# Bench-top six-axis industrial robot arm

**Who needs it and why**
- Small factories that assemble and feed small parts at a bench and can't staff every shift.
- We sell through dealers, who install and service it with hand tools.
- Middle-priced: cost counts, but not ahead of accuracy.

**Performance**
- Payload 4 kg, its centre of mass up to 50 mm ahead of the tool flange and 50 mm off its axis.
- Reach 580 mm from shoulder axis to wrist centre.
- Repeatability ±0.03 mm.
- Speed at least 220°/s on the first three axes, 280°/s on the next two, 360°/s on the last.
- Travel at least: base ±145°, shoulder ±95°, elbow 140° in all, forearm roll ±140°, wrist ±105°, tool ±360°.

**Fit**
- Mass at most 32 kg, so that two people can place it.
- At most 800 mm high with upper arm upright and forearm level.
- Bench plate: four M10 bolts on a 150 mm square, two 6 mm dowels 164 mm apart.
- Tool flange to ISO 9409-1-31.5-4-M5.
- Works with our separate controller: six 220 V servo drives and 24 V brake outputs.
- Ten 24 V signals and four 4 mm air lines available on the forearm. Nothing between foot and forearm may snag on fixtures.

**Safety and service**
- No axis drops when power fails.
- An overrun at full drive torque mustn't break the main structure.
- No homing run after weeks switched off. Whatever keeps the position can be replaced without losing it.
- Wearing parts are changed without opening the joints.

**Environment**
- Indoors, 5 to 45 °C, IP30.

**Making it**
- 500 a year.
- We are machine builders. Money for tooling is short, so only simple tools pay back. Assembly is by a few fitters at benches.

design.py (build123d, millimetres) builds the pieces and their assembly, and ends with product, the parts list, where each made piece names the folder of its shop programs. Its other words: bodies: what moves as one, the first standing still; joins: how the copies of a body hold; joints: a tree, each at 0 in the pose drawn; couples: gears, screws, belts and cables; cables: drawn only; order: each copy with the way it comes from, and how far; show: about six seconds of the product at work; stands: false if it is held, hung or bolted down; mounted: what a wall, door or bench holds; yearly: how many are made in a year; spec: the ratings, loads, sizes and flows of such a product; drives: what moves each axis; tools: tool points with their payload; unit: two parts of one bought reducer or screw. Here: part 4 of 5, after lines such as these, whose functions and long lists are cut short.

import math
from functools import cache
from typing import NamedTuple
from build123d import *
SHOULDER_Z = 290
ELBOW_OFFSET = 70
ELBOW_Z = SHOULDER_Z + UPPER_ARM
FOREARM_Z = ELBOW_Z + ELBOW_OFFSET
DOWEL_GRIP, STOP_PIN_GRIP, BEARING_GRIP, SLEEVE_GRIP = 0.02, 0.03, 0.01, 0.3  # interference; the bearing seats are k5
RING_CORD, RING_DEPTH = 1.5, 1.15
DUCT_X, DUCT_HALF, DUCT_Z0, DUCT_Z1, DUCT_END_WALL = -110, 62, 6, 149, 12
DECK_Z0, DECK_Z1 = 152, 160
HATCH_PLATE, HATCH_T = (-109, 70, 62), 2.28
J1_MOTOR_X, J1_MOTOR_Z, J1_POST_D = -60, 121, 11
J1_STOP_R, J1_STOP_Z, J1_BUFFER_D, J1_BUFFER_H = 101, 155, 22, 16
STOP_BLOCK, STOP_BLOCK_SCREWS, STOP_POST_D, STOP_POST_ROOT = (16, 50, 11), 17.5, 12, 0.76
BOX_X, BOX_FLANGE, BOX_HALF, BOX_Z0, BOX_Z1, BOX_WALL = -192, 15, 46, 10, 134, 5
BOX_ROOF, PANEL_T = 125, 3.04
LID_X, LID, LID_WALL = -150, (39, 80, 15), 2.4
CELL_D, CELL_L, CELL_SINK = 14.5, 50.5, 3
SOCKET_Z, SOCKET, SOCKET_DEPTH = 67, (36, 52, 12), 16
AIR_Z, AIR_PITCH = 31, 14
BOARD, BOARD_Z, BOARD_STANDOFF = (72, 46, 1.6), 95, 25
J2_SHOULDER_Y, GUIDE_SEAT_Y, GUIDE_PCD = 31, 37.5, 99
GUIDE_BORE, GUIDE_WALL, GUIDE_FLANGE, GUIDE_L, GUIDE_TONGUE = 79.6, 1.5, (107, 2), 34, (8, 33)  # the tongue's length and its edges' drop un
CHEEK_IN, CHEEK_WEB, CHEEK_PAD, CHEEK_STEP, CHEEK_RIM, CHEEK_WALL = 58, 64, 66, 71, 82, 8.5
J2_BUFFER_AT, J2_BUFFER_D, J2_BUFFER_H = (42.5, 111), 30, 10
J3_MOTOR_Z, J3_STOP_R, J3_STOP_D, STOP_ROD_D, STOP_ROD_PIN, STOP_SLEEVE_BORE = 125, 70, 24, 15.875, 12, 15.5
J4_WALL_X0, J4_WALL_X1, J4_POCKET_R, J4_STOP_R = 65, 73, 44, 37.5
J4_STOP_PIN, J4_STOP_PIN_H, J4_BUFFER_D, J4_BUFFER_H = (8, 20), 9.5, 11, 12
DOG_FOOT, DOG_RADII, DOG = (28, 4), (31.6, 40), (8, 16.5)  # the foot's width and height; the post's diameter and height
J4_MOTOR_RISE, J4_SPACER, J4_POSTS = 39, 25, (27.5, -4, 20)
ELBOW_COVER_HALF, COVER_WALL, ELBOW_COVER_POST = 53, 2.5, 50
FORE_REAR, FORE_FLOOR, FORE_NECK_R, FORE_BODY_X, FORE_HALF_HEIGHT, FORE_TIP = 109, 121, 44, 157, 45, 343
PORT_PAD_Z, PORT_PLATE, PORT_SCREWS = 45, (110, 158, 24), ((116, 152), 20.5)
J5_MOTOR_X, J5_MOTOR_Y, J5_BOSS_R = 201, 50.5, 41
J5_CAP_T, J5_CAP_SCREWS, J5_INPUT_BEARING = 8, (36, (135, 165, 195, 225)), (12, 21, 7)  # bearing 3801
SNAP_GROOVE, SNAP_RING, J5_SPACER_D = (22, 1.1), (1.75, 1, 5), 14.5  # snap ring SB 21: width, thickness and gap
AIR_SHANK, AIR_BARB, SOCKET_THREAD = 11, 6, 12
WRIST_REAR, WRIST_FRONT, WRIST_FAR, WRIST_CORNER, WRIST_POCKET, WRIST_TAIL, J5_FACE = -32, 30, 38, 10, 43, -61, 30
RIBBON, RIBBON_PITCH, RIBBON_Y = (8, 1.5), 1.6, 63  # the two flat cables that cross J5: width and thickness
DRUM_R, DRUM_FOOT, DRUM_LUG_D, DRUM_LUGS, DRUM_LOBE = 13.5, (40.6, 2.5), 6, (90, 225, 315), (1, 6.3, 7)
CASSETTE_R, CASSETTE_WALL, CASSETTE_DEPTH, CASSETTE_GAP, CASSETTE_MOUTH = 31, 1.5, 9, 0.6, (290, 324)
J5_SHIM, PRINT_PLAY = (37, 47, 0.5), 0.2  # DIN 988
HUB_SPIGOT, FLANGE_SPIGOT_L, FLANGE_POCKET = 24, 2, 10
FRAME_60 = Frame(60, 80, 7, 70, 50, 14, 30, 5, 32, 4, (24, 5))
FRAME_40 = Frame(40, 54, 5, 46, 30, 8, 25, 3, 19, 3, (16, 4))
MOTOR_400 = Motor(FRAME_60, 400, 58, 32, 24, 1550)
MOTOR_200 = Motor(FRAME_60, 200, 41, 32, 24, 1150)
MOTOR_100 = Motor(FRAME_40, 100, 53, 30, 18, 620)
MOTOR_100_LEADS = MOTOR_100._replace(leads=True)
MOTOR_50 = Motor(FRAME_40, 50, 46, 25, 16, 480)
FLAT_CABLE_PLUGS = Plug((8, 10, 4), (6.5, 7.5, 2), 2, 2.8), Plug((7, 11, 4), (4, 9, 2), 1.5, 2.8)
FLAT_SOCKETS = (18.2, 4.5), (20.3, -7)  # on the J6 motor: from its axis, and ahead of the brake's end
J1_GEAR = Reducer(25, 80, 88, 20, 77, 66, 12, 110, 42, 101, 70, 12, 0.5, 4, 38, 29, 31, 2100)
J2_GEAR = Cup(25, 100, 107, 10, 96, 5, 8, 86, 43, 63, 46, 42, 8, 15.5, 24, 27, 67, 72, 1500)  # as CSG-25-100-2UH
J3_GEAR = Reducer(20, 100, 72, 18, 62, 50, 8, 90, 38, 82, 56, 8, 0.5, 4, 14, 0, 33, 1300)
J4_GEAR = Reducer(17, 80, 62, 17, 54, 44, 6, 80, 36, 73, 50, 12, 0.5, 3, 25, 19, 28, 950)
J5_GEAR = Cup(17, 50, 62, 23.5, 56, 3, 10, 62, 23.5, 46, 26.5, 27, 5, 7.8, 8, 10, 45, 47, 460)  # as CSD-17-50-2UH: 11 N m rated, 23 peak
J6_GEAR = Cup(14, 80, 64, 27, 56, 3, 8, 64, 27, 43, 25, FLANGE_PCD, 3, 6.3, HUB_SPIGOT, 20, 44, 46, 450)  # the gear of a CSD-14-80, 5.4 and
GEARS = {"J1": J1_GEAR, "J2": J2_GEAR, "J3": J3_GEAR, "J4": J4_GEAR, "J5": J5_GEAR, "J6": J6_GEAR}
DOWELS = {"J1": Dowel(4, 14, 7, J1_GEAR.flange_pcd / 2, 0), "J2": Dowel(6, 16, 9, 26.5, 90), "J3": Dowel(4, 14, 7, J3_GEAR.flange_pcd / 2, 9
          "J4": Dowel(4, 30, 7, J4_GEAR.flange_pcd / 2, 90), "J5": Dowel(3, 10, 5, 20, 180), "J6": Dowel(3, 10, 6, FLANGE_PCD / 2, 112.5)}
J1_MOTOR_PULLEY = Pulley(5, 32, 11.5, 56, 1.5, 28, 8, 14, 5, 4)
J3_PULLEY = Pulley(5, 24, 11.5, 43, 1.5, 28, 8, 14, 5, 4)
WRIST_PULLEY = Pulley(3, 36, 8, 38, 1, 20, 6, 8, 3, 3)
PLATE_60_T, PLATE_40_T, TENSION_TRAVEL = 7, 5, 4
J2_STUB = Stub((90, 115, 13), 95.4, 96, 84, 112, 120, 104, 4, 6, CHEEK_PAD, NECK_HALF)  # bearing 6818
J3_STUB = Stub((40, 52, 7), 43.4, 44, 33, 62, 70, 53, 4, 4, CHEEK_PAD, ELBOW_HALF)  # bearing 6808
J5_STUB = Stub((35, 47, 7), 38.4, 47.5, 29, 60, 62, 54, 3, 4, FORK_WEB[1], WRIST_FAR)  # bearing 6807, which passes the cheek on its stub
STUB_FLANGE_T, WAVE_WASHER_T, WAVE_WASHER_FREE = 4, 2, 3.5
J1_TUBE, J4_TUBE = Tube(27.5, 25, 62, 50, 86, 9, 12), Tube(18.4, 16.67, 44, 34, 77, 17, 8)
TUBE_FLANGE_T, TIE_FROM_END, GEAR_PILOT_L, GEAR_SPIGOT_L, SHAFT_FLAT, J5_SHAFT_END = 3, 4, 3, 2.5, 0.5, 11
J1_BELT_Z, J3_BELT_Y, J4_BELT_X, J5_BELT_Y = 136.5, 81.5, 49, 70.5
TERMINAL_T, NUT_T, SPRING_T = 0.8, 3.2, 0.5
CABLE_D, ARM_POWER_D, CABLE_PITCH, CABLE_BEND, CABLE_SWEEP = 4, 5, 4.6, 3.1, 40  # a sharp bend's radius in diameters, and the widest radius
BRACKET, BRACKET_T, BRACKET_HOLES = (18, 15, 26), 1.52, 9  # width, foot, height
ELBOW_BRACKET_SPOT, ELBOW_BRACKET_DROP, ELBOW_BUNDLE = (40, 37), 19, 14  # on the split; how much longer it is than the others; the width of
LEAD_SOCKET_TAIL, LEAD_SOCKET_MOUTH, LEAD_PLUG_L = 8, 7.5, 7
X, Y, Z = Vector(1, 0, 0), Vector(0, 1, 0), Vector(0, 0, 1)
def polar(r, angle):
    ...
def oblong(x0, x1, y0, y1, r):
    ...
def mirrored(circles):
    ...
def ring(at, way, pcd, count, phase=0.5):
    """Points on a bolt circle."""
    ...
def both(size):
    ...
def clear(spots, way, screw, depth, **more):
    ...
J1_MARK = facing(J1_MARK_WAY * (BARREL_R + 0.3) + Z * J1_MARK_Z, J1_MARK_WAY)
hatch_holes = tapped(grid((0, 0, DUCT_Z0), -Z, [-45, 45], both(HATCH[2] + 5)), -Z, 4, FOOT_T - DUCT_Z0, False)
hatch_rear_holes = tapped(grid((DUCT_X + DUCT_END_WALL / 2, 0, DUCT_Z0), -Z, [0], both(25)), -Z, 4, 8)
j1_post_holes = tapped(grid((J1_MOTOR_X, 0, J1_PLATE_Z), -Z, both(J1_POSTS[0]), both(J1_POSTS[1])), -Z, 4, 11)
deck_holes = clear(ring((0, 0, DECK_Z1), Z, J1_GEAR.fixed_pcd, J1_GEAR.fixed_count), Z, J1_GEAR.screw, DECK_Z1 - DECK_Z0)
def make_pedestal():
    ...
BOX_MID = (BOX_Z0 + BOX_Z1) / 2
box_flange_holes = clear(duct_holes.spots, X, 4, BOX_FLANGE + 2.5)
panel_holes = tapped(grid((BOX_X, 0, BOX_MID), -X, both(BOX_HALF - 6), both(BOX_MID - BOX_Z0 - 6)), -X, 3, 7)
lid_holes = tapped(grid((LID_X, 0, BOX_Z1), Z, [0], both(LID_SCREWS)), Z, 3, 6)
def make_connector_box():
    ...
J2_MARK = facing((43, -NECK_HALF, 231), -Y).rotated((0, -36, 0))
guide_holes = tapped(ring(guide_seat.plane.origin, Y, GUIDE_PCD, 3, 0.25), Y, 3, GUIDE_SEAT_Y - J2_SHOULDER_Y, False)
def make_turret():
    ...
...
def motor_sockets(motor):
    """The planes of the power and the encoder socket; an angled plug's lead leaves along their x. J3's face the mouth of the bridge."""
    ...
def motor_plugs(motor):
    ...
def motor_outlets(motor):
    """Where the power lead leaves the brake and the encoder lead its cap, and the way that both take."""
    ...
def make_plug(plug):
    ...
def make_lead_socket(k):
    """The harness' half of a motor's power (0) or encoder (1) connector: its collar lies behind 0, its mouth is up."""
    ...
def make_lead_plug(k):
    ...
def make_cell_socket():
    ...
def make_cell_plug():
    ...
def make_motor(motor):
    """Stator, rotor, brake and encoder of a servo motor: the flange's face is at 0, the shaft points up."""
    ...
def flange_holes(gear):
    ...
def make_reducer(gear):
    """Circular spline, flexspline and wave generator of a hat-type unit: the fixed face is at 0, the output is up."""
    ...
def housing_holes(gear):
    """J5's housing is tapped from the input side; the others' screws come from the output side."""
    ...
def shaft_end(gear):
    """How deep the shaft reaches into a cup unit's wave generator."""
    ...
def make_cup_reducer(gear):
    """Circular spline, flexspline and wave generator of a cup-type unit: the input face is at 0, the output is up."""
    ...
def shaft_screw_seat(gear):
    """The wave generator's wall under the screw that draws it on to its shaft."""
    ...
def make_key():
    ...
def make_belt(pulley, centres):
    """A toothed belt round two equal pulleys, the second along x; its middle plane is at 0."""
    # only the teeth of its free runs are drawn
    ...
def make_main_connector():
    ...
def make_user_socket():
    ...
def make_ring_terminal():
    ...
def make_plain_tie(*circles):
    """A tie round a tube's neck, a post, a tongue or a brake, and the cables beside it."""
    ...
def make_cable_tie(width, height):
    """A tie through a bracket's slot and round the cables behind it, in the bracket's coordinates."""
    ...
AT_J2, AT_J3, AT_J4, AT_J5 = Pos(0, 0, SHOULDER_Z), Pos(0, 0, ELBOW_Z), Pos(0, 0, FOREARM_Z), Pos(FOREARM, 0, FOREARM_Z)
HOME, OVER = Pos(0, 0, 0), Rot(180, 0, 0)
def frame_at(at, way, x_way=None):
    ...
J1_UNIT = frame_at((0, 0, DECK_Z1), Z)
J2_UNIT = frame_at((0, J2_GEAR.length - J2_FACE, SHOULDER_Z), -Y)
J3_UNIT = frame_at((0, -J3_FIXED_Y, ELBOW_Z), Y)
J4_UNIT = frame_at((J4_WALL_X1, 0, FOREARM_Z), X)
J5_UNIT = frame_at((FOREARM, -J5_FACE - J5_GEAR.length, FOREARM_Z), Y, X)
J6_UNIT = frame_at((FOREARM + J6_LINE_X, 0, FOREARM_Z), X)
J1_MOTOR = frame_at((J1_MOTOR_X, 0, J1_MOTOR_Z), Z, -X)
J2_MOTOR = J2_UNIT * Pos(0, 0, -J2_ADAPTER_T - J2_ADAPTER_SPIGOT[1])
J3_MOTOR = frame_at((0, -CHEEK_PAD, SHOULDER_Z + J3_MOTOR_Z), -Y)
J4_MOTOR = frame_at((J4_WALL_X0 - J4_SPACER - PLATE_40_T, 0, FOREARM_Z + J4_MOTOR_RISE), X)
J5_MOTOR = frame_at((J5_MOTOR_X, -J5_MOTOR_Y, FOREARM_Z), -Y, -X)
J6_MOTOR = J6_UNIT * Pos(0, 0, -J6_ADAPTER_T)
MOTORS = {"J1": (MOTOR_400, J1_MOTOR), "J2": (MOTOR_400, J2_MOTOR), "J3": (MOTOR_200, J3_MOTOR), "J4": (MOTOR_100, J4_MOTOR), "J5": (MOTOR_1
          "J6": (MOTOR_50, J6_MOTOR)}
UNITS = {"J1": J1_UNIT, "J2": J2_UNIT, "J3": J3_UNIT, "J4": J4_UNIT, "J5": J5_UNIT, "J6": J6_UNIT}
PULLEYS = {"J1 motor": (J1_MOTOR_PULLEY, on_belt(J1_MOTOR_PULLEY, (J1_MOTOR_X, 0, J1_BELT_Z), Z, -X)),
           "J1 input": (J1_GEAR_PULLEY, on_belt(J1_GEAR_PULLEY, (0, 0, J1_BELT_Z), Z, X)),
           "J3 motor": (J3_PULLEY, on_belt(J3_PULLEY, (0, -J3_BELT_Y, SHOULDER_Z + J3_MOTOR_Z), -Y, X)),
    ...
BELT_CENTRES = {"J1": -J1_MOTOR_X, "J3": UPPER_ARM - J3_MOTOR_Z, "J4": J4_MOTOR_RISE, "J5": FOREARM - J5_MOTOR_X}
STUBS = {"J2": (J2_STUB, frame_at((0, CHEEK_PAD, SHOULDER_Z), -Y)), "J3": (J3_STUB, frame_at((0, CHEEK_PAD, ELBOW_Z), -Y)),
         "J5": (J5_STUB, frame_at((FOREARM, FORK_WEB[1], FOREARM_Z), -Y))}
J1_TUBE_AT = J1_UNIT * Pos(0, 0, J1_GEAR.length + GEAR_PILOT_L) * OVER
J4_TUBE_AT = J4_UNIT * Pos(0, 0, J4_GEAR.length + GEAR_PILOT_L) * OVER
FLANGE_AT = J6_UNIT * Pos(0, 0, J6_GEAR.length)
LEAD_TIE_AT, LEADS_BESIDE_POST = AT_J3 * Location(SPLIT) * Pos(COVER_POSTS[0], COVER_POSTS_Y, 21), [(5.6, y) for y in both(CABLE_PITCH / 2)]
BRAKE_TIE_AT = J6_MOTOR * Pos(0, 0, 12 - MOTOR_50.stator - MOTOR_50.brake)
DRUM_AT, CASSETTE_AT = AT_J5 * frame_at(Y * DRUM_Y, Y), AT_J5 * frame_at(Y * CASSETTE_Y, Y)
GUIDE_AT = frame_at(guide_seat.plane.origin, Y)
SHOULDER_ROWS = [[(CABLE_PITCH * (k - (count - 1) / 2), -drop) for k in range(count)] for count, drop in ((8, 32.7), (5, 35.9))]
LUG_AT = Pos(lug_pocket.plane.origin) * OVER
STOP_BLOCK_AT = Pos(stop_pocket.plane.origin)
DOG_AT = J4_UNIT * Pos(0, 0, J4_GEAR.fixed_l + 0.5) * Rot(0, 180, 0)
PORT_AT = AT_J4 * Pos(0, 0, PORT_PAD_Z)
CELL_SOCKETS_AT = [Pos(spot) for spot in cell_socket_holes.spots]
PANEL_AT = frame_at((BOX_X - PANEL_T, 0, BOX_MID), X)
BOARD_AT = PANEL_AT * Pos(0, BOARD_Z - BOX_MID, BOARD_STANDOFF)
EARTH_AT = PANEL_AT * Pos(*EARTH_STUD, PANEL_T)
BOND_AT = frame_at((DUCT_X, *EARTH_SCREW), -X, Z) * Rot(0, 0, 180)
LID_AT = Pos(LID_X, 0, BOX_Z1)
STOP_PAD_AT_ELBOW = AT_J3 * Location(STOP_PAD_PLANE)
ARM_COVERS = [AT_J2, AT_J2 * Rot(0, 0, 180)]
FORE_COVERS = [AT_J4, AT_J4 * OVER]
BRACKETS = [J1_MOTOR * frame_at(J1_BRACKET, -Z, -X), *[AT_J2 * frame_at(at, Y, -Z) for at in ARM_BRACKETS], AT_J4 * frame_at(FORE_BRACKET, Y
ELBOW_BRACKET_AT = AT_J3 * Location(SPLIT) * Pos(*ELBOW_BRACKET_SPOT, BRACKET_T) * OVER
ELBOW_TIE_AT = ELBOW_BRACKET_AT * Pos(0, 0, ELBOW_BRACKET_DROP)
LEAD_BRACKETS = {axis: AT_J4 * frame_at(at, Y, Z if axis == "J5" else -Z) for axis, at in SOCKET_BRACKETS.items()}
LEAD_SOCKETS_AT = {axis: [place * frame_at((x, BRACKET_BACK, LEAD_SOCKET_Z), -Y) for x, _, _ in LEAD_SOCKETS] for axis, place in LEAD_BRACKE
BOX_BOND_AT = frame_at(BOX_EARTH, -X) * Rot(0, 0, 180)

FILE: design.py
TERMINALS = [EARTH_AT, *[EARTH_AT * Pos(0, 0, k * TERMINAL_T + SPRING_T + NUT_T) * Rot(0, 0, 90 * k) for k in (1, 2)], BOND_AT, BOX_BOND_AT]


def seats(place, *patterns, lift=0.0):
    """Where screws bear: on the mouths of holes or on the floors of their counterbores, or lifted off them."""
    return [place * frame_at(spot + holes.way * (lift - holes.counterbore[1]), holes.way) for holes in patterns for spot in holes.spots]


def far_seats(place, holes, depth):
    """The same, for screws that come from the holes' far end."""
    return [seat * OVER for seat in seats(place, holes, lift=-depth)]


def motor_seats(axis):
    motor, place = MOTORS[axis]
    return seats(place, clear(ring(-Z * motor.frame.flange_t, -Z, motor.frame.pcd, 4), -Z, motor.frame.screw, 0))


def set_seats(name, length):
    pulley, place = PULLEYS[name]
    return seats(place, *set_screw_holes(pulley), lift=(pulley.bore - pulley.hub_d) / 2 + length - (0 if pulley.key else SHAFT_FLAT))


def raise_by(places, height):
    return [place * Pos(0, 0, height) for place in places]


def shaft_seat(axis):
    return [UNITS[axis] * Pos(0, 0, shaft_end(GEARS[axis]) + shaft_screw_seat(GEARS[axis]))]


def stub_bearing(axis, deeper=0.0):
    stub, place = STUBS[axis]
    return place * Pos(0, 0, stub.cheek - stub.link + deeper)


SLOT_SEATS = {"J1": seats(HOME, j1_post_holes, lift=PLATE_60_T), "J3": seats(AT_J2, j3_post_holes, lift=PLATE_60_T),
              "J4": far_seats(AT_J3, j4_post_holes, J4_WALL_X1 - J4_WALL_X0 + J4_SPACER + PLATE_40_T), "J5": seats(AT_J4, j5_post_holes, lift=PLATE_40_T)}
J4_FLANGE_SEATS = sorted(seats(J4_UNIT, flange_holes(J4_GEAR)), key=lambda seat: seat.position.Z)
CAP, BUTTON, SUNK, SET, WASHERED, TAPPING = "ISO4762", "ISO7380", "ISO10642", "ISO4026", "ISO10644", "TAPPING"

# Screws: standard, size, length, body, places. Cap screws are of class 12.9; in aluminium they are tightened as for 8.8.
# All get medium thread lock, but for the earth screws and those whose heads bear on plastic.
SCREWS = {
    "Bottom plate screw": (BUTTON, 4, 8, "base", seats(HOME, hatch_holes, hatch_rear_holes, lift=HATCH_T)),
    "Earth screw": (BUTTON, 4, 8, "base", raise_by(TERMINALS[3:], TERMINAL_T + SPRING_T)),
    "Box screw": (CAP, 4, 20, "base", far_seats(HOME, box_flange_holes, BOX_FLANGE)),
    "Connector plate screw": (BUTTON, 3, 8, "base", seats(HOME, panel_holes, lift=PANEL_T)),
    "Connector screw": (BUTTON, 3, 6, "base", seats(PANEL_AT, socket_holes, lift=2.5)),
    "Board screw": (BUTTON, 3, 6, "base", [BOARD_AT * Pos(x, y, BOARD[2]) for x in both(BOARD_HOLES[0]) for y in both(BOARD_HOLES[1])]),
    "Lid screw": (BUTTON, 3, 6, "base", seats(HOME, lid_holes, lift=LID_WALL)),
    "Stop block screw": (CAP, 6, 16, "base", seats(STOP_BLOCK_AT, stop_block_screw_holes)),
    "J1 deck screw": (CAP, 4, 16, "base", far_seats(HOME, deck_holes, DECK_Z1 - DECK_Z0)),
    "J1 motor screw": (CAP, 4, 14, "base", motor_seats("J1")),
    "J1 plate screw": (WASHERED, 4, 16, "base", SLOT_SEATS["J1"]),
    "J1 motor set screw": (SET, 4, 6, "J1 rotor", set_seats("J1 motor", 6)),
    "J1 input set screw": (SET, 4, 6, "J1 input", set_seats("J1 input", 6)),
    "J1 output screw": (CAP, 4, 30, "turret", seats(J1_UNIT, flange_holes(J1_GEAR))),
    "J1 tube screw": (CAP, 3, 8, "turret", seats(J1_TUBE_AT, tube_holes(J1_TUBE))),
    "Lug screw": (CAP, 6, 25, "turret", seats(LUG_AT, lug_screw_holes)),
    "J2 housing screw": (CAP, 5, 30, "turret", seats(J2_UNIT, housing_holes(J2_GEAR))),
    "J2 motor screw": (CAP, 4, 14, "turret", motor_seats("J2")),
    "Guide screw": (BUTTON, 3, 8, "turret", seats(HOME, guide_holes, lift=GUIDE_FLANGE[1])),
    "J2 shaft screw": (CAP, 5, 16, "J2 rotor", shaft_seat("J2")),
    "J2 output screw": (WASHERED, 8, 25, "upper arm", seats(AT_J2, j2_hub_holes)),
    "J2 stub screw": (CAP, 4, 12, "upper arm", seats(STUBS["J2"][1], stub_holes(J2_STUB))),
    "Arm plate screw": (CAP, 5, 20, "upper arm", seats(AT_J2, plate_screw_holes)),
    "J3 cheek screw": (CAP, 4, 16, "upper arm", seats(AT_J2, j3_fixed_holes)),
    "J3 motor screw": (CAP, 4, 14, "upper arm", motor_seats("J3")),
    "J3 plate screw": (WASHERED, 4, 16, "upper arm", SLOT_SEATS["J3"]),
    "J3 stub screw": (CAP, 4, 12, "upper arm", seats(STUBS["J3"][1], stub_holes(J3_STUB))),
    "Arm cover screw": (SUNK, 3, 8, "upper arm", [seat for place in ARM_COVERS for seat in seats(place, *arm_cover_holes)]),
    "J3 motor set screw": (SET, 4, 6, "J3 rotor", set_seats("J3 motor", 6)),
    "J3 input set screw": (SET, 4, 6, "J3 input", set_seats("J3 input", 6)),
    "J3 output screw": (CAP, 4, 30, "elbow", seats(J3_UNIT, flange_holes(J3_GEAR))),
    "Stop pad screw": (SUNK, 3, 8, "elbow", seats(STOP_PAD_AT_ELBOW, stop_pad_screw_holes)),
    "J4 wall screw": (CAP, 3, 14, "elbow", far_seats(AT_J3, j4_wall_holes, J4_WALL_X1 - J4_WALL_X0)),
    "J4 motor screw": (CAP, 3, 10, "elbow", motor_seats("J4")),
    "J4 plate screw": (WASHERED, 4, 12, "elbow", SLOT_SEATS["J4"]),
    "Elbow cover screw": (BUTTON, 4, 8, "elbow", [seat * Pos(0, 0, level + COVER_WALL) for seat, level in zip(seats(AT_J3, split_holes), COVER_SCREW_LEVELS)]),
    "Elbow bracket screw": (BUTTON, 3, 8, "elbow", seats(AT_J3, elbow_bracket_holes, lift=BRACKET_T)),
    "J4 motor set screw": (SET, 3, 5, "J4 rotor", set_seats("J4 motor", 5)),
    "J4 input set screw": (SET, 3, 5, "J4 input", set_seats("J4 input", 5)),
    "J4 output screw": (CAP, 3, 25, "forearm", J4_FLANGE_SEATS[:-2]),
    "J4 dog screw": (CAP, 3, 30, "forearm", seats(DOG_AT, dog_screw_holes)),
    "J4 tube screw": (CAP, 3, 8, "forearm", seats(J4_TUBE_AT, tube_holes(J4_TUBE))),
    "Port plate screw": (BUTTON, 3, 8, "forearm", seats(AT_J4, port_plate_holes, lift=PANEL_T)),
    "Drain screw": (BUTTON, 3, 6, "forearm", seats(AT_J4, drain_hole)),
    "J5 reducer screw": (CAP, 3, 10, "forearm", seats(J5_UNIT, j5_cap_gear_holes)),
    "J5 housing screw": (CAP, 4, 16, "forearm", seats(J5_UNIT, j5_cap_ear_holes)),
    "J5 motor screw": (CAP, 3, 10, "forearm", motor_seats("J5")),
    "J5 plate screw": (WASHERED, 4, 12, "forearm", SLOT_SEATS["J5"]),
    "J5 stub screw": (CAP, 3, 10, "forearm", seats(STUBS["J5"][1], stub_holes(J5_STUB))),
    "Cassette screw": (BUTTON, 3, 6, "forearm", [CASSETTE_AT * Pos(spot + Z * CASSETTE_FOOT_T) for spot in CASSETTE_FEET]),
    "Cassette lid screw": (TAPPING, 2.9, 9.5, "wrist", [DRUM_AT * Pos(*spot, DRUM_L + CASSETTE_WALL) for spot in DRUM_SCREWS]),
    "Forearm cover screw": (SUNK, 3, 8, "forearm", [seat for place in FORE_COVERS for seat in seats(place, *fore_cover_holes)]),
    "J5 motor set screw": (SET, 3, 5, "J5 rotor", set_seats("J5 motor", 5)),
    "J5 shaft screw": (CAP, 3, 6, "J5 input", shaft_seat("J5")),
    "J5 output screw": (CAP, 5, 10, "wrist", seats(AT_J5, wrist_hub_holes)),
    "Tail cap screw": (BUTTON, 3, 8, "wrist", seats(AT_J5, wrist_rear_holes, lift=TAIL_FLANGE)),
    "J6 housing screw": (CAP, 3, 35, "wrist", seats(J6_UNIT, housing_holes(J6_GEAR))),
    "J6 motor screw": (CAP, 3, 10, "wrist", motor_seats("J6")),
    "J6 shaft screw": (CAP, 3, 8, "J6 rotor", shaft_seat("J6")),
    "Flange screw": (CAP, 3, 10, "flange", seats(FLANGE_AT, flange_screw_holes)),
    **{f"{name} bracket screw": (BUTTON, 3, 8, body, [place * Pos(x, 0, BRACKET_T) for place in places for x in both(BRACKET_HOLES / 2)])
       for name, body, places in (("Base", "base", BRACKETS[:1]), ("Arm", "upper arm", BRACKETS[1:3]), ("Forearm", "forearm", [BRACKETS[3], *LEAD_BRACKETS.values()]))},
}


def screws(name):
    standard, size, length, _, places = SCREWS[name]
    return [place * make_screw(standard, size, length) for place in places]


def motor_plug(axis, k):
    motor, place = MOTORS[axis]
    return place * Location(motor_sockets(motor)[k]) * make_plug(motor_plugs(motor)[k])


def output_dowel(axis):
    dowel = DOWELS[axis]
    return UNITS[axis] * Pos(*polar(dowel.r, dowel.angle), GEARS[axis].length + dowel.depth - dowel.length) * make_pin(dowel.d, dowel.length)


def tube_tie(place, tube):
    return place * Pos(0, 0, TIE_FROM_END - TUBE_FLANGE_T - tube.neck) * make_plain_tie((0, 0, tube.d / 2))


def guide_tie():
    """Round the tongue and the two rows of lines in it."""
    r, top = GUIDE_BORE / 2 + GUIDE_WALL - (GUIDE_L - GUIDE_FLANGE[1] + 2.5) * GUIDE_TAPER, SHOULDER_ROWS[0][-1]
    edge = (math.sqrt(r * r - GUIDE_TONGUE[1] ** 2) - 1, 0.5 - GUIDE_TONGUE[1], 1.2)
    side = [edge, (*top, ARM_POWER_D / 2)]
    return GUIDE_AT * Pos(0, 0, GUIDE_END - TIE_FROM_END) * make_plain_tie((0, 0, r), *side, *mirrored(side))


def brake_tie():
    """Round the J6 brake and the two flat cables on it."""
    r = RIBBON[1] / 2
    return BRAKE_TIE_AT * make_plain_tie((0, 0, 0.45 * FRAME_40.side), *[(FLAT_SOCKETS[1][0] + FLAT_CABLE_PLUGS[1].lead, y, r) for y in both(RIBBON[0] / 2 - r)])


def pulley_of(name):
    return PULLEYS[name][1] * make_pulley(PULLEYS[name][0])


def ring_in(unit, bore, height, way):
    return unit * Pos(0, 0, height - way * RING_DEPTH / 2) * make_o_ring(bore)


def wave_washer(axis):
    _, outside, width = STUBS[axis][0].bearing
    return stub_bearing(axis, width) * make_ring(outside - 4, outside - 0.4, WAVE_WASHER_T)


def shaft_seal(axis):
    motor, place = MOTORS[axis]
    return place * Pos(0, 0, 3.5) * make_ring(motor.frame.shaft, *motor.frame.seal)


STATOR, ROTOR, BRAKE, ENCODER = range(4)
CIRCULAR_SPLINE, FLEXSPLINE, WAVE_GENERATOR = range(3)
INNER, OUTER = range(2)

if __name__ == "__main__":
    assembly = Compound(children=[
        HOME * make_pedestal(),  # Pedestal-1
        Pos(0, 0, DUCT_Z0 - HATCH_T) * make_bottom_plate(),  # Bottom plate-1
        HOME * make_connector_box(),  # Connector box-1
        PANEL_AT * make_connector_plate(),  # Connector plate-1
        PANEL_AT * Pos(0, SOCKET_Z - BOX_MID, 0) * OVER * make_main_connector(),  # Main connector-1
        *[seat * make_air_fitting() for seat in seats(PANEL_AT, air_inlet_holes) + seats(PORT_AT, air_port_holes)],  # Air fitting
        *[seat * make_ring(3, standoff_holes.d, BOARD_STANDOFF) for seat in far_seats(PANEL_AT, standoff_holes, 0)],  # Board standoff
        BOARD_AT * make_junction_board(),  # Junction board-1
        EARTH_AT * Pos(0, 0, -PANEL_T) * make_pin(4, 15),  # Earth stud-1
        *[place * make_ring_terminal() for place in TERMINALS],  # Earth terminal
        *[place * Pos(0, 0, TERMINAL_T) * make_ring(4.3, 9, SPRING_T) for place in (TERMINALS[0], *TERMINALS[2:])],  # Earth washer
        *[place * Pos(0, 0, TERMINAL_T + SPRING_T) * make_hexagon(7, NUT_T, 4) for place in (TERMINALS[0], TERMINALS[2])],  # Earth nut
        *[frame_at((LID_X + side * (CELL_D / 2 + 0.2), -CELL_L / 2, BOX_Z1 - CELL_SINK + CELL_D / 2), Y) * make_pin(CELL_D, CELL_L) for side in (-1, 1)],  # Encoder battery
        *[place * make_cell_socket() for place in CELL_SOCKETS_AT],  # Battery socket
        *[place * make_cell_plug() for place in CELL_SOCKETS_AT],  # Battery plug
        LID_AT * make_battery_lid(),  # Battery lid-1
        LID_AT * Pos(0, 0, LID_ROOM_H - FOAM[2]) * make_cell_pad(),  # Battery pad-1
        STOP_BLOCK_AT * make_stop_block(),  # J1 stop block-1
        STOP_BLOCK_AT * Pos(0, 0, STOP_BLOCK[2]) * make_buffer_sleeve(STOP_POST_D - SLEEVE_GRIP, J1_BUFFER_D, J1_BUFFER_H),  # J1 buffer-1
        *[place * Location(mark) * make_zero_mark() for place, mark in ((HOME, J1_MARK), (HOME, J2_MARK), (AT_J3, J3_MARK))],  # Zero mark
        *[place * make_cable_bracket() for place in BRACKETS],  # Cable bracket
        *[place * make_cable_tie(19, 19) for place in (BRACKETS[0] * Pos(0, 2 * BRACKET_BACK - BRACKET_T, 0) * Rot(0, 0, 180), *BRACKETS[1:3])],  # Harness tie
        BRACKETS[3] * make_cable_tie(2 * RIBBON_PITCH, 14),  # Wrist cable tie-1
        ELBOW_BRACKET_AT * make_elbow_bracket(),  # Elbow bracket-1
        ELBOW_TIE_AT * make_cable_tie(ELBOW_BUNDLE, ELBOW_BUNDLE),  # Elbow tie-1
        tube_tie(J1_TUBE_AT, J1_TUBE),  # J1 tube tie-1
        tube_tie(J4_TUBE_AT, J4_TUBE),  # J4 tube tie-1
        guide_tie(),  # J2 guide tie-1
        LEAD_TIE_AT * make_plain_tie((0, 0, 4.05), *[(*spot, CABLE_D / 2) for spot in LEADS_BESIDE_POST]),  # J4 lead tie-1
        brake_tie(),  # J6 lead tie-1
        DRUM_AT * Pos(0, 0, DRUM_TIE_Z) * make_plain_tie(*oblong(DRUM_LOBE[0] + DRUM_LOBE[2], DRUM_R, *both(RIBBON[0] / 2), 0.6)),  # J5 drum tie-1

        J1_UNIT * make_reducer(J1_GEAR)[CIRCULAR_SPLINE],  # J1 circular spline-1
        J1_UNIT * make_reducer(J1_GEAR)[FLEXSPLINE],  # J1 flexspline-1
        J1_UNIT * make_reducer(J1_GEAR)[WAVE_GENERATOR],  # J1 wave generator-1
        ring_in(J1_UNIT, J1_GEAR.fixed_pilot + 2, 0, -1),  # J1 deck O-ring-1
        ring_in(J1_UNIT, J1_GEAR.flange_pilot + 2, J1_GEAR.length, 1),  # J1 output O-ring-1
        J1_MOTOR * make_motor(MOTOR_400)[STATOR],  # J1 motor stator-1
        J1_MOTOR * make_motor(MOTOR_400)[ROTOR],  # J1 motor rotor-1
        J1_MOTOR * make_motor(MOTOR_400)[BRAKE],  # J1 brake-1
        J1_MOTOR * make_motor(MOTOR_400)[ENCODER],  # J1 encoder-1
        motor_plug("J1", 0),  # J1 power plug-1
        motor_plug("J1", 1),  # J1 encoder plug-1
        J1_MOTOR * make_motor_plate(J1_PLATE),  # J1 motor plate-1
        pulley_of("J1 motor"),  # J1 motor pulley-1
        pulley_of("J1 input"),  # J1 input pulley-1
        Pos(J1_MOTOR_X, 0, J1_BELT_Z) * make_belt(J1_MOTOR_PULLEY, BELT_CENTRES["J1"]),  # J1 belt-1
        J1_TUBE_AT * make_cable_tube(J1_TUBE, J1_GEAR),  # J1 cable tube-1
        J1_TUBE_AT * Pos(0, 0, J1_TUBE.length) * make_tube_bush(J1_TUBE),  # J1 tube bush-1

        HOME * make_turret(),  # Turret-1
        LUG_AT * make_stop_lug(),  # J1 stop lug-1
        output_dowel("J1"),  # J1 dowel-1
        GUIDE_AT * make_harness_guide(),  # J2 harness guide-1
        J2_UNIT * make_cup_reducer(J2_GEAR)[CIRCULAR_SPLINE],  # J2 circular spline-1
        J2_UNIT * make_cup_reducer(J2_GEAR)[FLEXSPLINE],  # J2 flexspline-1
        J2_UNIT * make_cup_reducer(J2_GEAR)[WAVE_GENERATOR],  # J2 wave generator-1
        ring_in(J2_UNIT, J2_GEAR.ring, 0, -1),  # J2 adapter O-ring-1
        ring_in(J2_UNIT, J2_GEAR.hub_ring, J2_GEAR.length, 1),  # J2 output O-ring-1
        J2_UNIT * OVER * make_j2_adapter(),  # J2 motor adapter-1
        shaft_seal("J2"),  # J2 shaft seal-1
        J2_MOTOR * make_motor(MOTOR_400)[STATOR],  # J2 motor stator-1
        J2_MOTOR * make_motor(MOTOR_400)[ROTOR],  # J2 motor rotor-1
        J2_MOTOR * make_motor(MOTOR_400)[BRAKE],  # J2 brake-1
        J2_MOTOR * make_motor(MOTOR_400)[ENCODER],  # J2 encoder-1
        motor_plug("J2", 0),  # J2 power plug-1
        motor_plug("J2", 1),  # J2 encoder plug-1

        stub_bearing("J2") * make_bearing(*J2_STUB.bearing)[INNER],  # J2 bearing inner ring-1
        stub_bearing("J2") * make_bearing(*J2_STUB.bearing)[OUTER],  # J2 bearing outer ring-1
        wave_washer("J2"),  # J2 wave washer-1
        STUBS["J2"][1] * make_stub(J2_STUB),  # J2 hollow stub-1

        AT_J2 * make_upper_arm(),  # Upper arm-1
        output_dowel("J2"),  # J2 dowel-1
        *[seat * make_buffer(J2_BUFFER_D, J2_BUFFER_H, 5, 6) for seat in seats(AT_J2, *j2_buffer_holes)],  # J2 buffer
        AT_J2 * make_arm_plate(),  # Upper arm plate-1
        *[place * make_arm_cover() for place in ARM_COVERS],  # Arm cover
        *[seat * make_pin(5, 16) for seat in seats(AT_J2, bridge_dowel_holes, lift=-bridge_dowel_holes.depth)],  # Arm dowel
        AT_J2 * frame_at(STOP_ROD, Y) * make_stop_rod(),  # J3 stop rod-1
        AT_J2 * frame_at(STOP_ROD - Y * 50, Y) * Rot(0, 0, -90) * make_buffer_sleeve(STOP_SLEEVE_BORE, J3_STOP_D, 100),  # J3 buffer sleeve-1
        J3_UNIT * make_reducer(J3_GEAR)[CIRCULAR_SPLINE],  # J3 circular spline-1
        J3_UNIT * make_reducer(J3_GEAR)[FLEXSPLINE],  # J3 flexspline-1
        J3_UNIT * make_reducer(J3_GEAR)[WAVE_GENERATOR],  # J3 wave generator-1
        ring_in(J3_UNIT, J3_GEAR.fixed_pilot + 2, 0, -1),  # J3 cheek O-ring-1
        ring_in(J3_UNIT, J3_GEAR.flange_pilot + 2, J3_GEAR.length, 1),  # J3 output O-ring-1
        J3_MOTOR * make_motor(MOTOR_200)[STATOR],  # J3 motor stator-1
        J3_MOTOR * make_motor(MOTOR_200)[ROTOR],  # J3 motor rotor-1
        J3_MOTOR * make_motor(MOTOR_200)[BRAKE],  # J3 brake-1
        J3_MOTOR * make_motor(MOTOR_200)[ENCODER],  # J3 encoder-1
        motor_plug("J3", 0),  # J3 power plug-1
        motor_plug("J3", 1),  # J3 encoder plug-1
        J3_MOTOR * make_motor_plate(J3_PLATE),  # J3 motor plate-1
        pulley_of("J3 motor"),  # J3 pulley-1
        pulley_of("J3 input"),  # J3 pulley-2
        frame_at((0, -J3_BELT_Y, SHOULDER_Z + J3_MOTOR_Z), Y, Z) * make_belt(J3_PULLEY, BELT_CENTRES["J3"]),  # J3 belt-1
        stub_bearing("J3") * make_bearing(*J3_STUB.bearing)[INNER],  # J3 bearing inner ring-1
        stub_bearing("J3") * make_bearing(*J3_STUB.bearing)[OUTER],  # J3 bearing outer ring-1
        wave_washer("J3"),  # J3 wave washer-1
        STUBS["J3"][1] * make_stub(J3_STUB),  # J3 hollow stub-1

        AT_J3 * make_elbow_housing(),  # Elbow housing-1
        output_dowel("J3"),  # J3 dowel-1
        AT_J3 * make_elbow_cover(),  # Elbow cover-1
        *[seat * make_hexagon(7, ELBOW_COVER_POST, 4, (4, 7)) for seat in seats(AT_J3, split_holes)[:2]],  # Cover post
        STOP_PAD_AT_ELBOW * make_stop_pad(),  # J3 stop pad-1
        seats(AT_J3, j4_pin_hole, lift=J4_STOP_PIN_H - J4_STOP_PIN[1])[0] * make_pin(*J4_STOP_PIN),  # J4 stop pin-1
        DOG_AT * Pos(0, J4_STOP_R, DOG_FOOT[1]) * Rot(0, 0, -90) * make_buffer_sleeve(DOG[0] - SLEEVE_GRIP, J4_BUFFER_D, J4_BUFFER_H),  # J4 buffer-1
        J4_UNIT * make_reducer(J4_GEAR)[CIRCULAR_SPLINE],  # J4 circular spline-1
        J4_UNIT * make_reducer(J4_GEAR)[FLEXSPLINE],  # J4 flexspline-1
        J4_UNIT * make_reducer(J4_GEAR)[WAVE_GENERATOR],  # J4 wave generator-1
        ring_in(J4_UNIT, J4_GEAR.fixed_pilot + 2, 0, -1),  # J4 wall O-ring-1
        ring_in(J4_UNIT, J4_GEAR.flange_pilot + 2, J4_GEAR.length, 1),  # J4 output O-ring-1
        J4_MOTOR * make_motor(MOTOR_100)[STATOR],  # J4 motor stator-1
        J4_MOTOR * make_motor(MOTOR_100)[ROTOR],  # J4 motor rotor-1
        J4_MOTOR * make_motor(MOTOR_100)[BRAKE],  # J4 brake-1
        J4_MOTOR * make_motor(MOTOR_100)[ENCODER],  # J4 encoder-1
        motor_plug("J4", 0),  # J4 power plug-1
        motor_plug("J4", 1),  # J4 encoder plug-1
        J4_MOTOR * make_motor_plate(J4_PLATE),  # J4 motor plate-1
        *[seat * make_hexagon(7, J4_SPACER, 4, (4, 7)) for seat in far_seats(AT_J3, j4_post_holes, J4_WALL_X1 - J4_WALL_X0)],  # J4 motor spacer
        pulley_of("J4 motor"),  # Wrist pulley-1
        pulley_of("J4 input"),  # J4 input pulley-1
        frame_at((J4_BELT_X, 0, FOREARM_Z), X, Z) * make_belt(WRIST_PULLEY, BELT_CENTRES["J4"]),  # J4 belt-1
        J4_TUBE_AT * make_cable_tube(J4_TUBE, J4_GEAR),  # J4 cable tube-1
        J4_TUBE_AT * Pos(0, 0, J4_TUBE.length) * make_tube_bush(J4_TUBE),  # J4 tube bush-1
        DOG_AT * make_stop_dog(),  # J4 stop dog-1

        AT_J4 * make_forearm(),  # Forearm-1
        *[place * make_forearm_cover() for place in FORE_COVERS],  # Forearm cover
        output_dowel("J4"),  # J4 dowel-1
        PORT_AT * make_port_plate(),  # Port plate-1
        seats(PORT_AT, user_socket_hole)[0] * make_user_socket(),  # User socket-1
        *[place * make_socket_bracket() for place in LEAD_BRACKETS.values()],  # Socket bracket
        *[places[0] * make_lead_socket(0) for places in LEAD_SOCKETS_AT.values()],  # Power socket
        *[places[1] * make_lead_socket(1) for places in LEAD_SOCKETS_AT.values()],  # Encoder socket
        *[places[0] * make_lead_plug(0) for places in LEAD_SOCKETS_AT.values()],  # Power plug
        *[places[1] * make_lead_plug(1) for places in LEAD_SOCKETS_AT.values()],  # Encoder plug
        J5_UNIT * make_cup_reducer(J5_GEAR)[CIRCULAR_SPLINE],  # J5 circular spline-1
        J5_UNIT * make_cup_reducer(J5_GEAR)[FLEXSPLINE],  # J5 flexspline-1
        J5_UNIT * make_cup_reducer(J5_GEAR)[WAVE_GENERATOR],  # J5 wave generator-1
        ring_in(J5_UNIT, J5_GEAR.ring, 0, -1),  # J5 input O-ring-1
        ring_in(J5_UNIT, J5_GEAR.hub_ring, J5_GEAR.length, 1),  # J5 output O-ring-1
        J5_UNIT * make_input_housing(),  # J5 input housing-1
        J5_UNIT * Pos(0, 0, J5_BEARING_Z) * make_bearing(*J5_INPUT_BEARING)[INNER],  # J5 input bearing inner ring-1
        J5_UNIT * Pos(0, 0, J5_BEARING_Z) * make_bearing(*J5_INPUT_BEARING)[OUTER],  # J5 input bearing outer ring-1
        J5_UNIT * make_snap_ring(),  # J5 snap ring-1
        J5_UNIT * make_ring(J5_INPUT_BEARING[0] + 2 * RUNNING, J5_SPACER_D, GEAR_SPIGOT_L),  # J5 bearing spacer-1
        J5_UNIT * make_pulley_shaft(),  # J5 pulley shaft-1
        J5_UNIT * Location(J5_KEY_AT) * make_key(),  # J5 key-1
        J5_MOTOR * make_motor(MOTOR_100_LEADS)[STATOR],  # J5 motor stator-1
        J5_MOTOR * make_motor(MOTOR_100_LEADS)[ROTOR],  # J5 motor rotor-1
        J5_MOTOR * make_motor(MOTOR_100_LEADS)[BRAKE],  # J5 brake-1
        J5_MOTOR * make_motor(MOTOR_100_LEADS)[ENCODER],  # J5 encoder-1
        J5_MOTOR * make_motor_plate(J5_PLATE),  # J5 motor plate-1
        pulley_of("J5 motor"),  # Wrist pulley-2
        frame_at((J5_MOTOR_X, -J5_BELT_Y, FOREARM_Z), Y, X) * make_belt(WRIST_PULLEY, BELT_CENTRES["J5"]),  # J5 belt-1
        stub_bearing("J5") * make_bearing(*J5_STUB.bearing)[INNER],  # J5 bearing inner ring-1
        stub_bearing("J5") * make_bearing(*J5_STUB.bearing)[OUTER],  # J5 bearing outer ring-1
        wave_washer("J5"),  # J5 wave washer-1
        STUBS["J5"][1] * make_stub(J5_STUB),  # J5 hollow stub-1
        stub_bearing("J5", J5_STUB.bearing[2] + WAVE_WASHER_T) * make_ring(J5_SHIM[0], J5_SHIM[1] - 0.2, J5_SHIM[2]),  # J5 shim-1
        DRUM_AT * make_cable_drum(),  # J5 cable drum-1
        CASSETTE_AT * make_cassette(),  # J5 cable cassette-1
        DRUM_AT * Pos(0, 0, DRUM_L) * make_cassette_lid(),  # J5 cassette lid-1

        AT_J5 * make_wrist_housing(),  # Wrist housing-1
        output_dowel("J5"),  # J5 dowel-1
        AT_J5 * Pos(WRIST_REAR, WRIST_MID, 0) * Rot(0, 0, -90) * make_tail_cap(),  # Wrist tail cap-1
        *[seat * make_pin(3, 10) for seat in seats(AT_J5, wrist_dowel_holes, lift=-5)],  # Wrist dowel
        J6_UNIT * OVER * Rot(0, 0, 90) * make_j6_adapter(),  # J6 motor adapter-1
        shaft_seal("J6"),  # J6 shaft seal-1
        J6_UNIT * make_cup_reducer(J6_GEAR)[CIRCULAR_SPLINE],  # J6 circular spline-1
        J6_UNIT * make_cup_reducer(J6_GEAR)[FLEXSPLINE],  # J6 flexspline-1
        J6_UNIT * make_cup_reducer(J6_GEAR)[WAVE_GENERATOR],  # J6 wave generator-1
        ring_in(J6_UNIT, J6_GEAR.ring, 0, -1),  # J6 adapter O-ring-1
        J6_MOTOR * make_motor(MOTOR_50)[STATOR],  # J6 motor stator-1
        J6_MOTOR * make_motor(MOTOR_50)[ROTOR],  # J6 motor rotor-1
        J6_MOTOR * make_motor(MOTOR_50)[BRAKE],  # J6 brake-1
        J6_MOTOR * make_motor(MOTOR_50)[ENCODER],  # J6 encoder-1
        motor_plug("J6", 0),  # J6 power plug-1
        motor_plug("J6", 1),  # J6 encoder plug-1
        ring_in(FLANGE_AT, J6_GEAR.hub_ring, -FLANGE_SPIGOT_L, 1),  # J6 output O-ring-1
        FLANGE_AT * make_tool_flange(),  # Tool flange-1
        output_dowel("J6"),  # J6 dowel-1

        *screws("Bottom plate screw"),  # Bottom plate screw
        *screws("Earth screw"),  # Earth screw
        *screws("Box screw"),  # Box screw
        *screws("Connector plate screw"),  # Connector plate screw
        *screws("Connector screw"),  # Connector screw
        *screws("Board screw"),  # Board screw
        *screws("Lid screw"),  # Lid screw
        *screws("Stop block screw"),  # Stop block screw
        *screws("J1 deck screw"),  # J1 deck screw
        *screws("J1 motor screw"),  # J1 motor screw
        *screws("J1 plate screw"),  # J1 plate screw
        *screws("J1 motor set screw"),  # J1 motor set screw
        *screws("J1 input set screw"),  # J1 input set screw
        *screws("J1 output screw"),  # J1 output screw
        *screws("J1 tube screw"),  # J1 tube screw
        *screws("Lug screw"),  # Lug screw
        *screws("J2 housing screw"),  # J2 housing screw
        *screws("J2 motor screw"),  # J2 motor screw
        *screws("Guide screw"),  # Guide screw
        *screws("J2 shaft screw"),  # J2 shaft screw
        *screws("J2 output screw"),  # J2 output screw
        *screws("J2 stub screw"),  # J2 stub screw
        *screws("Arm plate screw"),  # Arm plate screw
        *screws("J3 cheek screw"),  # J3 cheek screw
        *screws("J3 motor screw"),  # J3 motor screw
        *screws("J3 plate screw"),  # J3 plate screw
        *screws("J3 stub screw"),  # J3 stub screw
        *screws("Arm cover screw"),  # Arm cover screw
        *screws("J3 motor set screw"),  # J3 motor set screw
        *screws("J3 input set screw"),  # J3 input set screw
        *screws("J3 output screw"),  # J3 output screw
        *screws("Stop pad screw"),  # Stop pad screw
        *screws("J4 wall screw"),  # J4 wall screw
        *screws("J4 motor screw"),  # J4 motor screw
        *screws("J4 plate screw"),  # J4 plate screw
        *screws("Elbow cover screw"),  # Elbow cover screw
        *screws("Elbow bracket screw"),  # Elbow bracket screw
        *screws("J4 motor set screw"),  # J4 motor set screw
        *screws("J4 input set screw"),  # J4 input set screw
        *screws("J4 output screw"),  # J4 output screw
        *screws("J4 dog screw"),  # J4 dog screw
        *screws("J4 tube screw"),  # J4 tube screw
        *screws("Port plate screw"),  # Port plate screw
        *screws("Drain screw"),  # Drain screw
        *screws("J5 reducer screw"),  # J5 reducer screw
        *screws("J5 housing screw"),  # J5 housing screw
        *screws("J5 motor screw"),  # J5 motor screw
        *screws("J5 plate screw"),  # J5 plate screw
        *screws("J5 stub screw"),  # J5 stub screw
        *screws("Cassette screw"),  # Cassette screw
        *screws("Cassette lid screw"),  # Cassette lid screw
        *screws("Forearm cover screw"),  # Forearm cover screw
        *screws("J5 motor set screw"),  # J5 motor set screw
        *screws("J5 shaft screw"),  # J5 shaft screw
        *screws("J5 output screw"),  # J5 output screw
        *screws("Tail cap screw"),  # Tail cap screw
        *screws("J6 housing screw"),  # J6 housing screw
        *screws("J6 motor screw"),  # J6 motor screw
        *screws("J6 shaft screw"),  # J6 shaft screw
        *screws("Flange screw"),  # Flange screw
        *screws("Base bracket screw"),  # Base bracket screw
        *screws("Arm bracket screw"),  # Arm bracket screw
        *screws("Forearm bracket screw"),  # Forearm bracket screw
    ])


# ---------------------------------------------------------------- cables

def point(place, at=(0, 0, 0)):
    return (place * Pos(at)).position


def strand(path, across, slot):
    """The corners of one cable in a bundle that follows a path of (body, corner); slot counts pitches from its middle."""
    spots = [Vector(corner) for _, corner in path]
    ways = [(b - a).normalized() for a, b in zip(spots, spots[1:])]
    shift = (across * slot[0] + ways[0].cross(across) * slot[1]) * CABLE_PITCH
    out = [spots[0] + shift]
    for spot, before, after in zip(spots[1:], ways, [*ways[1:], ways[-1]]):
        mitre = before + after
        shift -= before * (shift.dot(mitre) / before.dot(mitre))
        out.append(spot + shift)
    return [(body, spot) for (body, _), spot in zip(path, out)]


def cable(path, finish, d=CABLE_D):
    """A cable along (body, corner)s, bent round each corner; gentle corners sweep as widely as their legs allow."""
    spots = [Vector(corner) for _, corner in path]
    legs = [b - a for a, b in zip(spots, spots[1:])]
    ways = [leg.normalized() for leg in legs]
    turns = [0, *[math.tan(math.radians(before.get_angle(after)) / 2) for before, after in zip(ways, ways[1:])], 0]
    widest = [0.95 * leg.length / max(a + b, 0.001) for leg, a, b in zip(legs, turns, turns[1:])]
    through = [(path[0][0], spots[0], ways[0])]
    for k, ((body, _), spot, before, after) in enumerate(zip(path[1:], spots[1:], ways, ways[1:]), 1):
        reach = turns[k] * max(CABLE_BEND * d, min(CABLE_SWEEP, *widest[k - 1:k + 1]) if turns[k] < 0.55 else 0)
        through += [(body, spot - before * reach, before), (body, spot + after * reach, after)] if reach > 0.3 else [(body, spot, after)]
    through.append((path[-1][0], spots[-1], ways[-1]))
    return {"d": d, "finish": finish, "through": [[body, [round(v, 2) for v in spot], [round(v, 4) for v in way]] for body, spot, way in through]}


def on(body, *spots):
    return [(body, Vector(spot)) for spot in spots]


def to_plug(axis, body, k, lead=14):
    """The last corner and the end of a motor's power (0) or encoder (1) cable."""
    motor, place = MOTORS[axis]
    socket, plug = place * Location(motor_sockets(motor)[k]), motor_plugs(motor)[k]
    return on(body, *[point(socket, (plug.shell[0] / 2 + out, 0, plug.lead)) for out in (lead, 0)])


def on_connector(axis, k, *heights):
    """Points on the axis of a wrist motor's connector."""
    return on("forearm", *[point(LEAD_SOCKETS_AT[axis][k], Z * height) for height in heights])


def from_panel(y, z, depth=SOCKET_DEPTH, lead=22):
    return on("base", (BOX_X - PANEL_T + depth, y, z), (BOX_X - PANEL_T + depth + lead, y, z))


def from_board(spot, lead=14):
    return on("base", point(BOARD_AT, (*spot, BOARD[2] + 6)), point(BOARD_AT, (*spot, BOARD[2] + 6 + lead)))


# In the box the harness hangs in a service loop; in the pedestal and the elbow it makes a free loop ahead of each cable tube
BASE_TIE = (42.3, 98.3)
BOX_LOOP = [(-124, -26, 104), (-124, -26, 34), (-131, 24, 34), (-131, 24, 95), (-101, 30, 97), (-84, *BASE_TIE)]
PEDESTAL_LOOP = [(-30, *BASE_TIE), *[(x, y, BASE_TIE[1]) for x, y in ((41, BASE_TIE[0]), (63, 20), (63, -22), (38, -52), (16, -52))],
                 *[(0, y, z) for y, z in ((-52, 82), (-52, 44), (-37, 29), (-15, 29), (0, 44), (0, 100))]]
BASE_RUN = on("base", *BOX_LOOP, *PEDESTAL_LOOP) + on("turret", (0, 0, 222))
ARM_RUN_Y, TAIL_Y, J4_RING_R = 91, 96, 5.7
SPIRAL_FROM, SPIRAL_SWEEP, SPIRAL_RISE, SPIRAL_CORNERS = 80, 922, 13, 20
ELBOW_TIED = [point(ELBOW_TIE_AT, (x, BRACKET_BACK + ELBOW_BUNDLE / 2, BRACKET_SLOT[2] + 0.5 + ELBOW_BUNDLE / 2)) - Z * ELBOW_Z for x in (-14, 0, 28)]
ELBOW_LOOP = [*[(x, ELBOW_TIED[0].Y, z) for x, z in ((6, 7), (2, -30), (-24, -30), (-35, -9))], *ELBOW_TIED,
              (24, 16, 27), (36, 9, 2), (27, 3, -24), (2, 3, -36), (-23, 3, -27), (-33, 3, -8),
              (-40, 6, 24), (-47, 0, 34), (-61, -12, 45), (-73, -5, 62), (-66, 10, 78), (-45, 16, 81), (-15, 0, ELBOW_OFFSET), (15, 0, ELBOW_OFFSET)]
ARM_RUN = on("upper arm", (0, ARM_RUN_Y, SHOULDER_Z + 74), (0, ARM_RUN_Y, SHOULDER_Z + 100), (0, ARM_RUN_Y, ELBOW_Z), (0, CHEEK_PAD, ELBOW_Z)) + \
    on("elbow", *[point(AT_J3, corner) for corner in ELBOW_LOOP])

# Each line's place in the J1 tube, its row and place in the harness guide, and its place in the upper arm's bundle
SLOTS = {"J2 power": [(0.5, 0.5)], "J2 encoder": [(1.5, 1.5)],
         "J3 power": [(-0.5, -0.5), (0, 7), (2, -2)], "J3 encoder": [(-0.5, -1.5), (0, 6), (2, -1)],
         "J4 power": [(0.5, -1.5), (0, 5), (2, 0)], "J4 encoder": [(1.5, -1.5), (1, 4), (2, 1)],
         "J5 power": [(-1.5, 1.5), (0, 2), (0, -1)], "J5 encoder": [(-0.5, 1.5), (0, 4), (1, -1)],
         "J6 power": [(-1.5, 0.5), (0, 0), (-1, -1)], "J6 encoder": [(-1.5, -0.5), (0, 1), (-1, 0)],
         "user": [(1.5, 0.5), (1, 0), (-1, 1)],
         "air 1": [(1.5, -0.5), (1, 1), (0, 1)], "air 2": [(0.5, -0.5), (1, 3), (1, 1)], "air 3": [(-0.5, 0.5), (0, 3), (1, 0)], "air 4": [(-1.5, -1.5), (1, 2), (0, 0)]}


def up_the_base(line):
    """The encoder cables join the service loop at its top, the other lines lower down."""
    x, y = SLOTS[line][0]
    (body, top), *path = strand(BASE_RUN[::-1], X, (x, -y))[::-1]
    return [(body, top - Z * (0 if "encoder" in line else 16)), *path]


def up_the_arm(line, corners_kept=len(ARM_RUN)):
    """Under the J2 motor through the guide, and across the motor's tail: that way is longest at J2's zero, and slackens to either side."""
    base, (_, (row, place), arm_slot) = up_the_base(line), SLOTS[line]
    (x, z), y = SHOULDER_ROWS[row][place], TAIL_Y + row * CABLE_PITCH
    shoulder = on("turret", (x, base[-1][1].Y, SHOULDER_Z + z), (x, GUIDE_SEAT_Y + GUIDE_END, SHOULDER_Z + z)) + on("upper arm", (x, y, SHOULDER_Z + z), (x, y, SHOULDER_Z + 26))
    return base + shoulder + strand(ARM_RUN, X, arm_slot)[:corners_kept]


def into_forearm(line, reach):
    """Eight lines lie in a ring round the ninth in the J4 tube, and run on to a corner in the neck."""
    *path, (_, end) = up_the_arm(line)
    off = Vector(0, end.Y, end.Z - FOREARM_Z)
    spot = Z * FOREARM_Z + (off.normalized() * J4_RING_R if off.length > 1 else off)
    return path + on("elbow", spot + X * end.X) + on("forearm", spot + X * FORE_REAR, spot + X * reach)


def in_forearm(*spots):
    return on("forearm", *[Vector(spot) + Z * FOREARM_Z for spot in spots])


def to_j1(k, line):
    """The J1 motor's two cables have a service loop of their own."""
    plug = to_plug("J1", "base", k, 14)
    y = plug[0][1].Y
    dip = [(-148, y, 54), (-121, y, 54)] if k else [(-132, y, POWER_PINS[0][1])]
    return on("base", *dip, (dip[-1][0], y, 118), (-96, y, 118)) + plug


def to_j2(k, line):
    base, x, z = up_the_base(line), FRAME_60.side / 2 + 3.2, point(J2_MOTOR * Location(motor_sockets(MOTOR_400)[k])).Z
    return base + on("turret", (x, 2 + 8 * k, 246), (x, 2 + 8 * k, z), (x, GUIDE_SEAT_Y + 6, z)) + to_plug("J2", "turret", k, 10)


def to_j3(k, line):
    """In through the arm plate's window to the motor's tail."""
    path, plug = up_the_arm(line, 1), to_plug("J3", "upper arm", k, 20)
    return path + on("upper arm", (path[-1][1].X, path[-1][1].Y, plug[0][1].Z)) + plug


def to_j4(k, line):
    """The J4 motor's leads are tied to a cover post on their way to the plugs."""
    x, y = LEADS_BESIDE_POST[1 - k]
    path, beside_post = up_the_arm(line, 4), [point(LEAD_TIE_AT, corner) for corner in ((x + 20, y - 2, -36), (x, y, -7), (x, y, 5))]
    return path + on("elbow", path[-1][1] - Y * 33, *beside_post) + to_plug("J4", "elbow", k, (22, 12)[k])


def to_j5(k, line):
    """Out through the window and round to the back of the socket."""
    socket, z = on_connector("J5", k, -LEAD_SOCKET_TAIL - 14, -LEAD_SOCKET_TAIL), 22 + 6.5 * k
    return into_forearm(line, 158) + in_forearm((171, 20, z), (171, 59 + 7 * k, z), (socket[0][1].X, 56 + 14 * k, z + 2 * k)) + socket


def to_j6(k, line):
    socket = on_connector("J6", k, -LEAD_SOCKET_TAIL - 39, -LEAD_SOCKET_TAIL)
    return into_forearm(line, 156 - 8 * k) + on("forearm", (socket[0][1].X, 20, socket[0][1].Z)) + socket


def j5_lead(k):
    """The J5 motor's own lead, over its tail to its plug."""
    outlet_end = on("forearm", point(J5_MOTOR, motor_outlets(MOTOR_100_LEADS)[0][k]))
    plug = on_connector("J5", k, LEAD_SOCKET_MOUTH + LEAD_PLUG_L + 8, LEAD_SOCKET_MOUTH + LEAD_PLUG_L)
    return outlet_end + on("forearm", (outlet_end[0][1].X, plug[0][1].Y, outlet_end[0][1].Z)) + plug


def j6_lead(k):
    """A flat cable with a plug at each end: from the J6 motor up the drum, folded over into the cassette, two and a half turns round J5, and out to its socket."""
    lift, level, step = RIBBON_PITCH * (k + 0.5), RIBBON_Y - DRUM_Y, SPIRAL_SWEEP / SPIRAL_CORNERS
    end, x = to_plug("J6", "wrist", k)[1][1], DRUM_LOBE[0] + DRUM_LOBE[2] + lift
    lobe = [Vector(*DRUM_LOBE[:2], level) + polar((DRUM_LOBE[2] + lift) / math.cos(math.radians(SPIRAL_FROM / 4)), share * SPIRAL_FROM) for share in (0.25, 0.75)]
    spiral = [(*polar((DRUM_R + lift + SPIRAL_RISE * (n + 0.5) / SPIRAL_CORNERS) / math.cos(math.radians(step / 2)), SPIRAL_FROM + step * (n + 0.5)), level) for n in range(SPIRAL_CORNERS)]
    tie = [(FORE_BRACKET.X + side * (BRACKET[0] / 2 + 3), RIBBON_Y, FORE_BRACKET.Z - BRACKET_BACK - lift) for side in (1, -1)]
    return (on("wrist", end, *[point(DRUM_AT, corner) for corner in ((x, 0, end.Y - DRUM_Y), (x, 0, level), *lobe)]) + on("forearm", *[point(DRUM_AT, corner) for corner in spiral]) +
            in_forearm(*tie) + on_connector("J6", k, LEAD_SOCKET_MOUTH + LEAD_PLUG_L + 3, LEAD_SOCKET_MOUTH + LEAD_PLUG_L))


def from_inlet(y):
    """An air line rises beside the main connector's cables to the service loop."""
    return from_panel(y, AIR_Z, AIR_SHANK + AIR_BARB) + on("base", (-157, math.copysign(16, y) + y / 3, 84))


def to_port(line, port, depth, side):
    """A loop in the neck lets the port plate lift clear."""
    x, y, end = port.X, port.Y, PORT_PAD_Z + PANEL_T - depth
    path = into_forearm(line, x + 23)
    return path + in_forearm((x + 23, path[-1][1].Y, -33), (x, side * 20, -27), (x, side * 16, 8), (x, y, end - 6), (x, y, end))


# Supply rails, all from the controller through the main connector:
#   motor phases U V W, 220 V AC from one drive for each axis: J1 and J2 2.6 A (7.8 peak), J3 1.6 A (4.8), J4 and J5 1.1 A (3.3), J6 0.7 A (2.1)
#     flexing cables with thin-wall ETFE cores for 600 V and 150 C: J1 to J3 have 4 x 0.75 mm2 and a brake pair in 5 mm, J4 to J6 4 x 0.34 mm2 and a brake pair in 4 mm
#     bundled, at 45 C, they bear 5 A and 2.8 A lasting; the contacts bear 10 A, those in the forearm 5 A
#   brakes, 24 V DC, 0.3 A each, one output for each axis; they share the power cable of their motor, and close when the stop circuit cuts the drives
#   encoders, 5 V DC, 0.12 A each, with one RS-485 pair for each drive's feedback input: two link cables to the junction board, then one cable to each encoder
#     each has 5 x 0.14 mm2 and a screen in 4 mm; the screens end on the board's frame net, which its standoffs bond to the connector plate
#   encoder backup, 3.6 V, under 1 mA, from either of two lithium cells through its socket under the lid and the junction board, in the encoder cables
#   user signals, 24 V DC, ten cores of 0.08 mm2 and 0.5 A, to the socket on the forearm; four air lines of 4 mm at 5 bar to the fittings beside it
#   protective earth to the stud on the connector plate, by straps from there to the pedestal and the box, and in its power cable to each motor,
#     whose flange earths its link through masked faces and bare or conductive plates
# The fuses, the stop button, its two channels and the contactors are in the controller.
# The harness is tied in the pedestal, at both cable tubes, at the J2 guide, twice in the upper arm and in the elbow, so that each free length takes one joint.
# Its round cables are torsion grade, for 360 degrees a metre each way; the free lengths are greased, and enter the turning tubes through acetal bushes.
# It fills 41 % of the J1 tube and 52 % of the J4 tube. It passes through the J1 and J4 belts, and is drawn back, without its socket shells, to change either.
# J5 is crossed by two flat high-flex cables in PTFE, 8 x 1.5, for a moving radius of 12: 6 x 0.25 mm2 (power, brake, earth) and 5 x 0.08 mm2 with a screen. They are spares of their own.
# Every lead on the connector plate has a service loop: the plate is wired, earthed and plugged 80 mm clear of the box.
POWER, SIGNAL, AIR = "orange rubber", "green rubber", "blue plastic"
POWER_PINS = [(y, z) for z in (66, 58) for y in (-1, 5, 11)]


def motor_cables(number, tail):
    """A motor's power cable from the main connector, and its encoder cable from the junction board."""
    return [cable(from_panel(*POWER_PINS[number - 1]) + tail(0, f"J{number} power"), POWER, ARM_POWER_D if number < 4 else CABLE_D),
            cable(from_board(ENCODER_SOCKETS[number - 1]) + tail(1, f"J{number} encoder"), SIGNAL)]
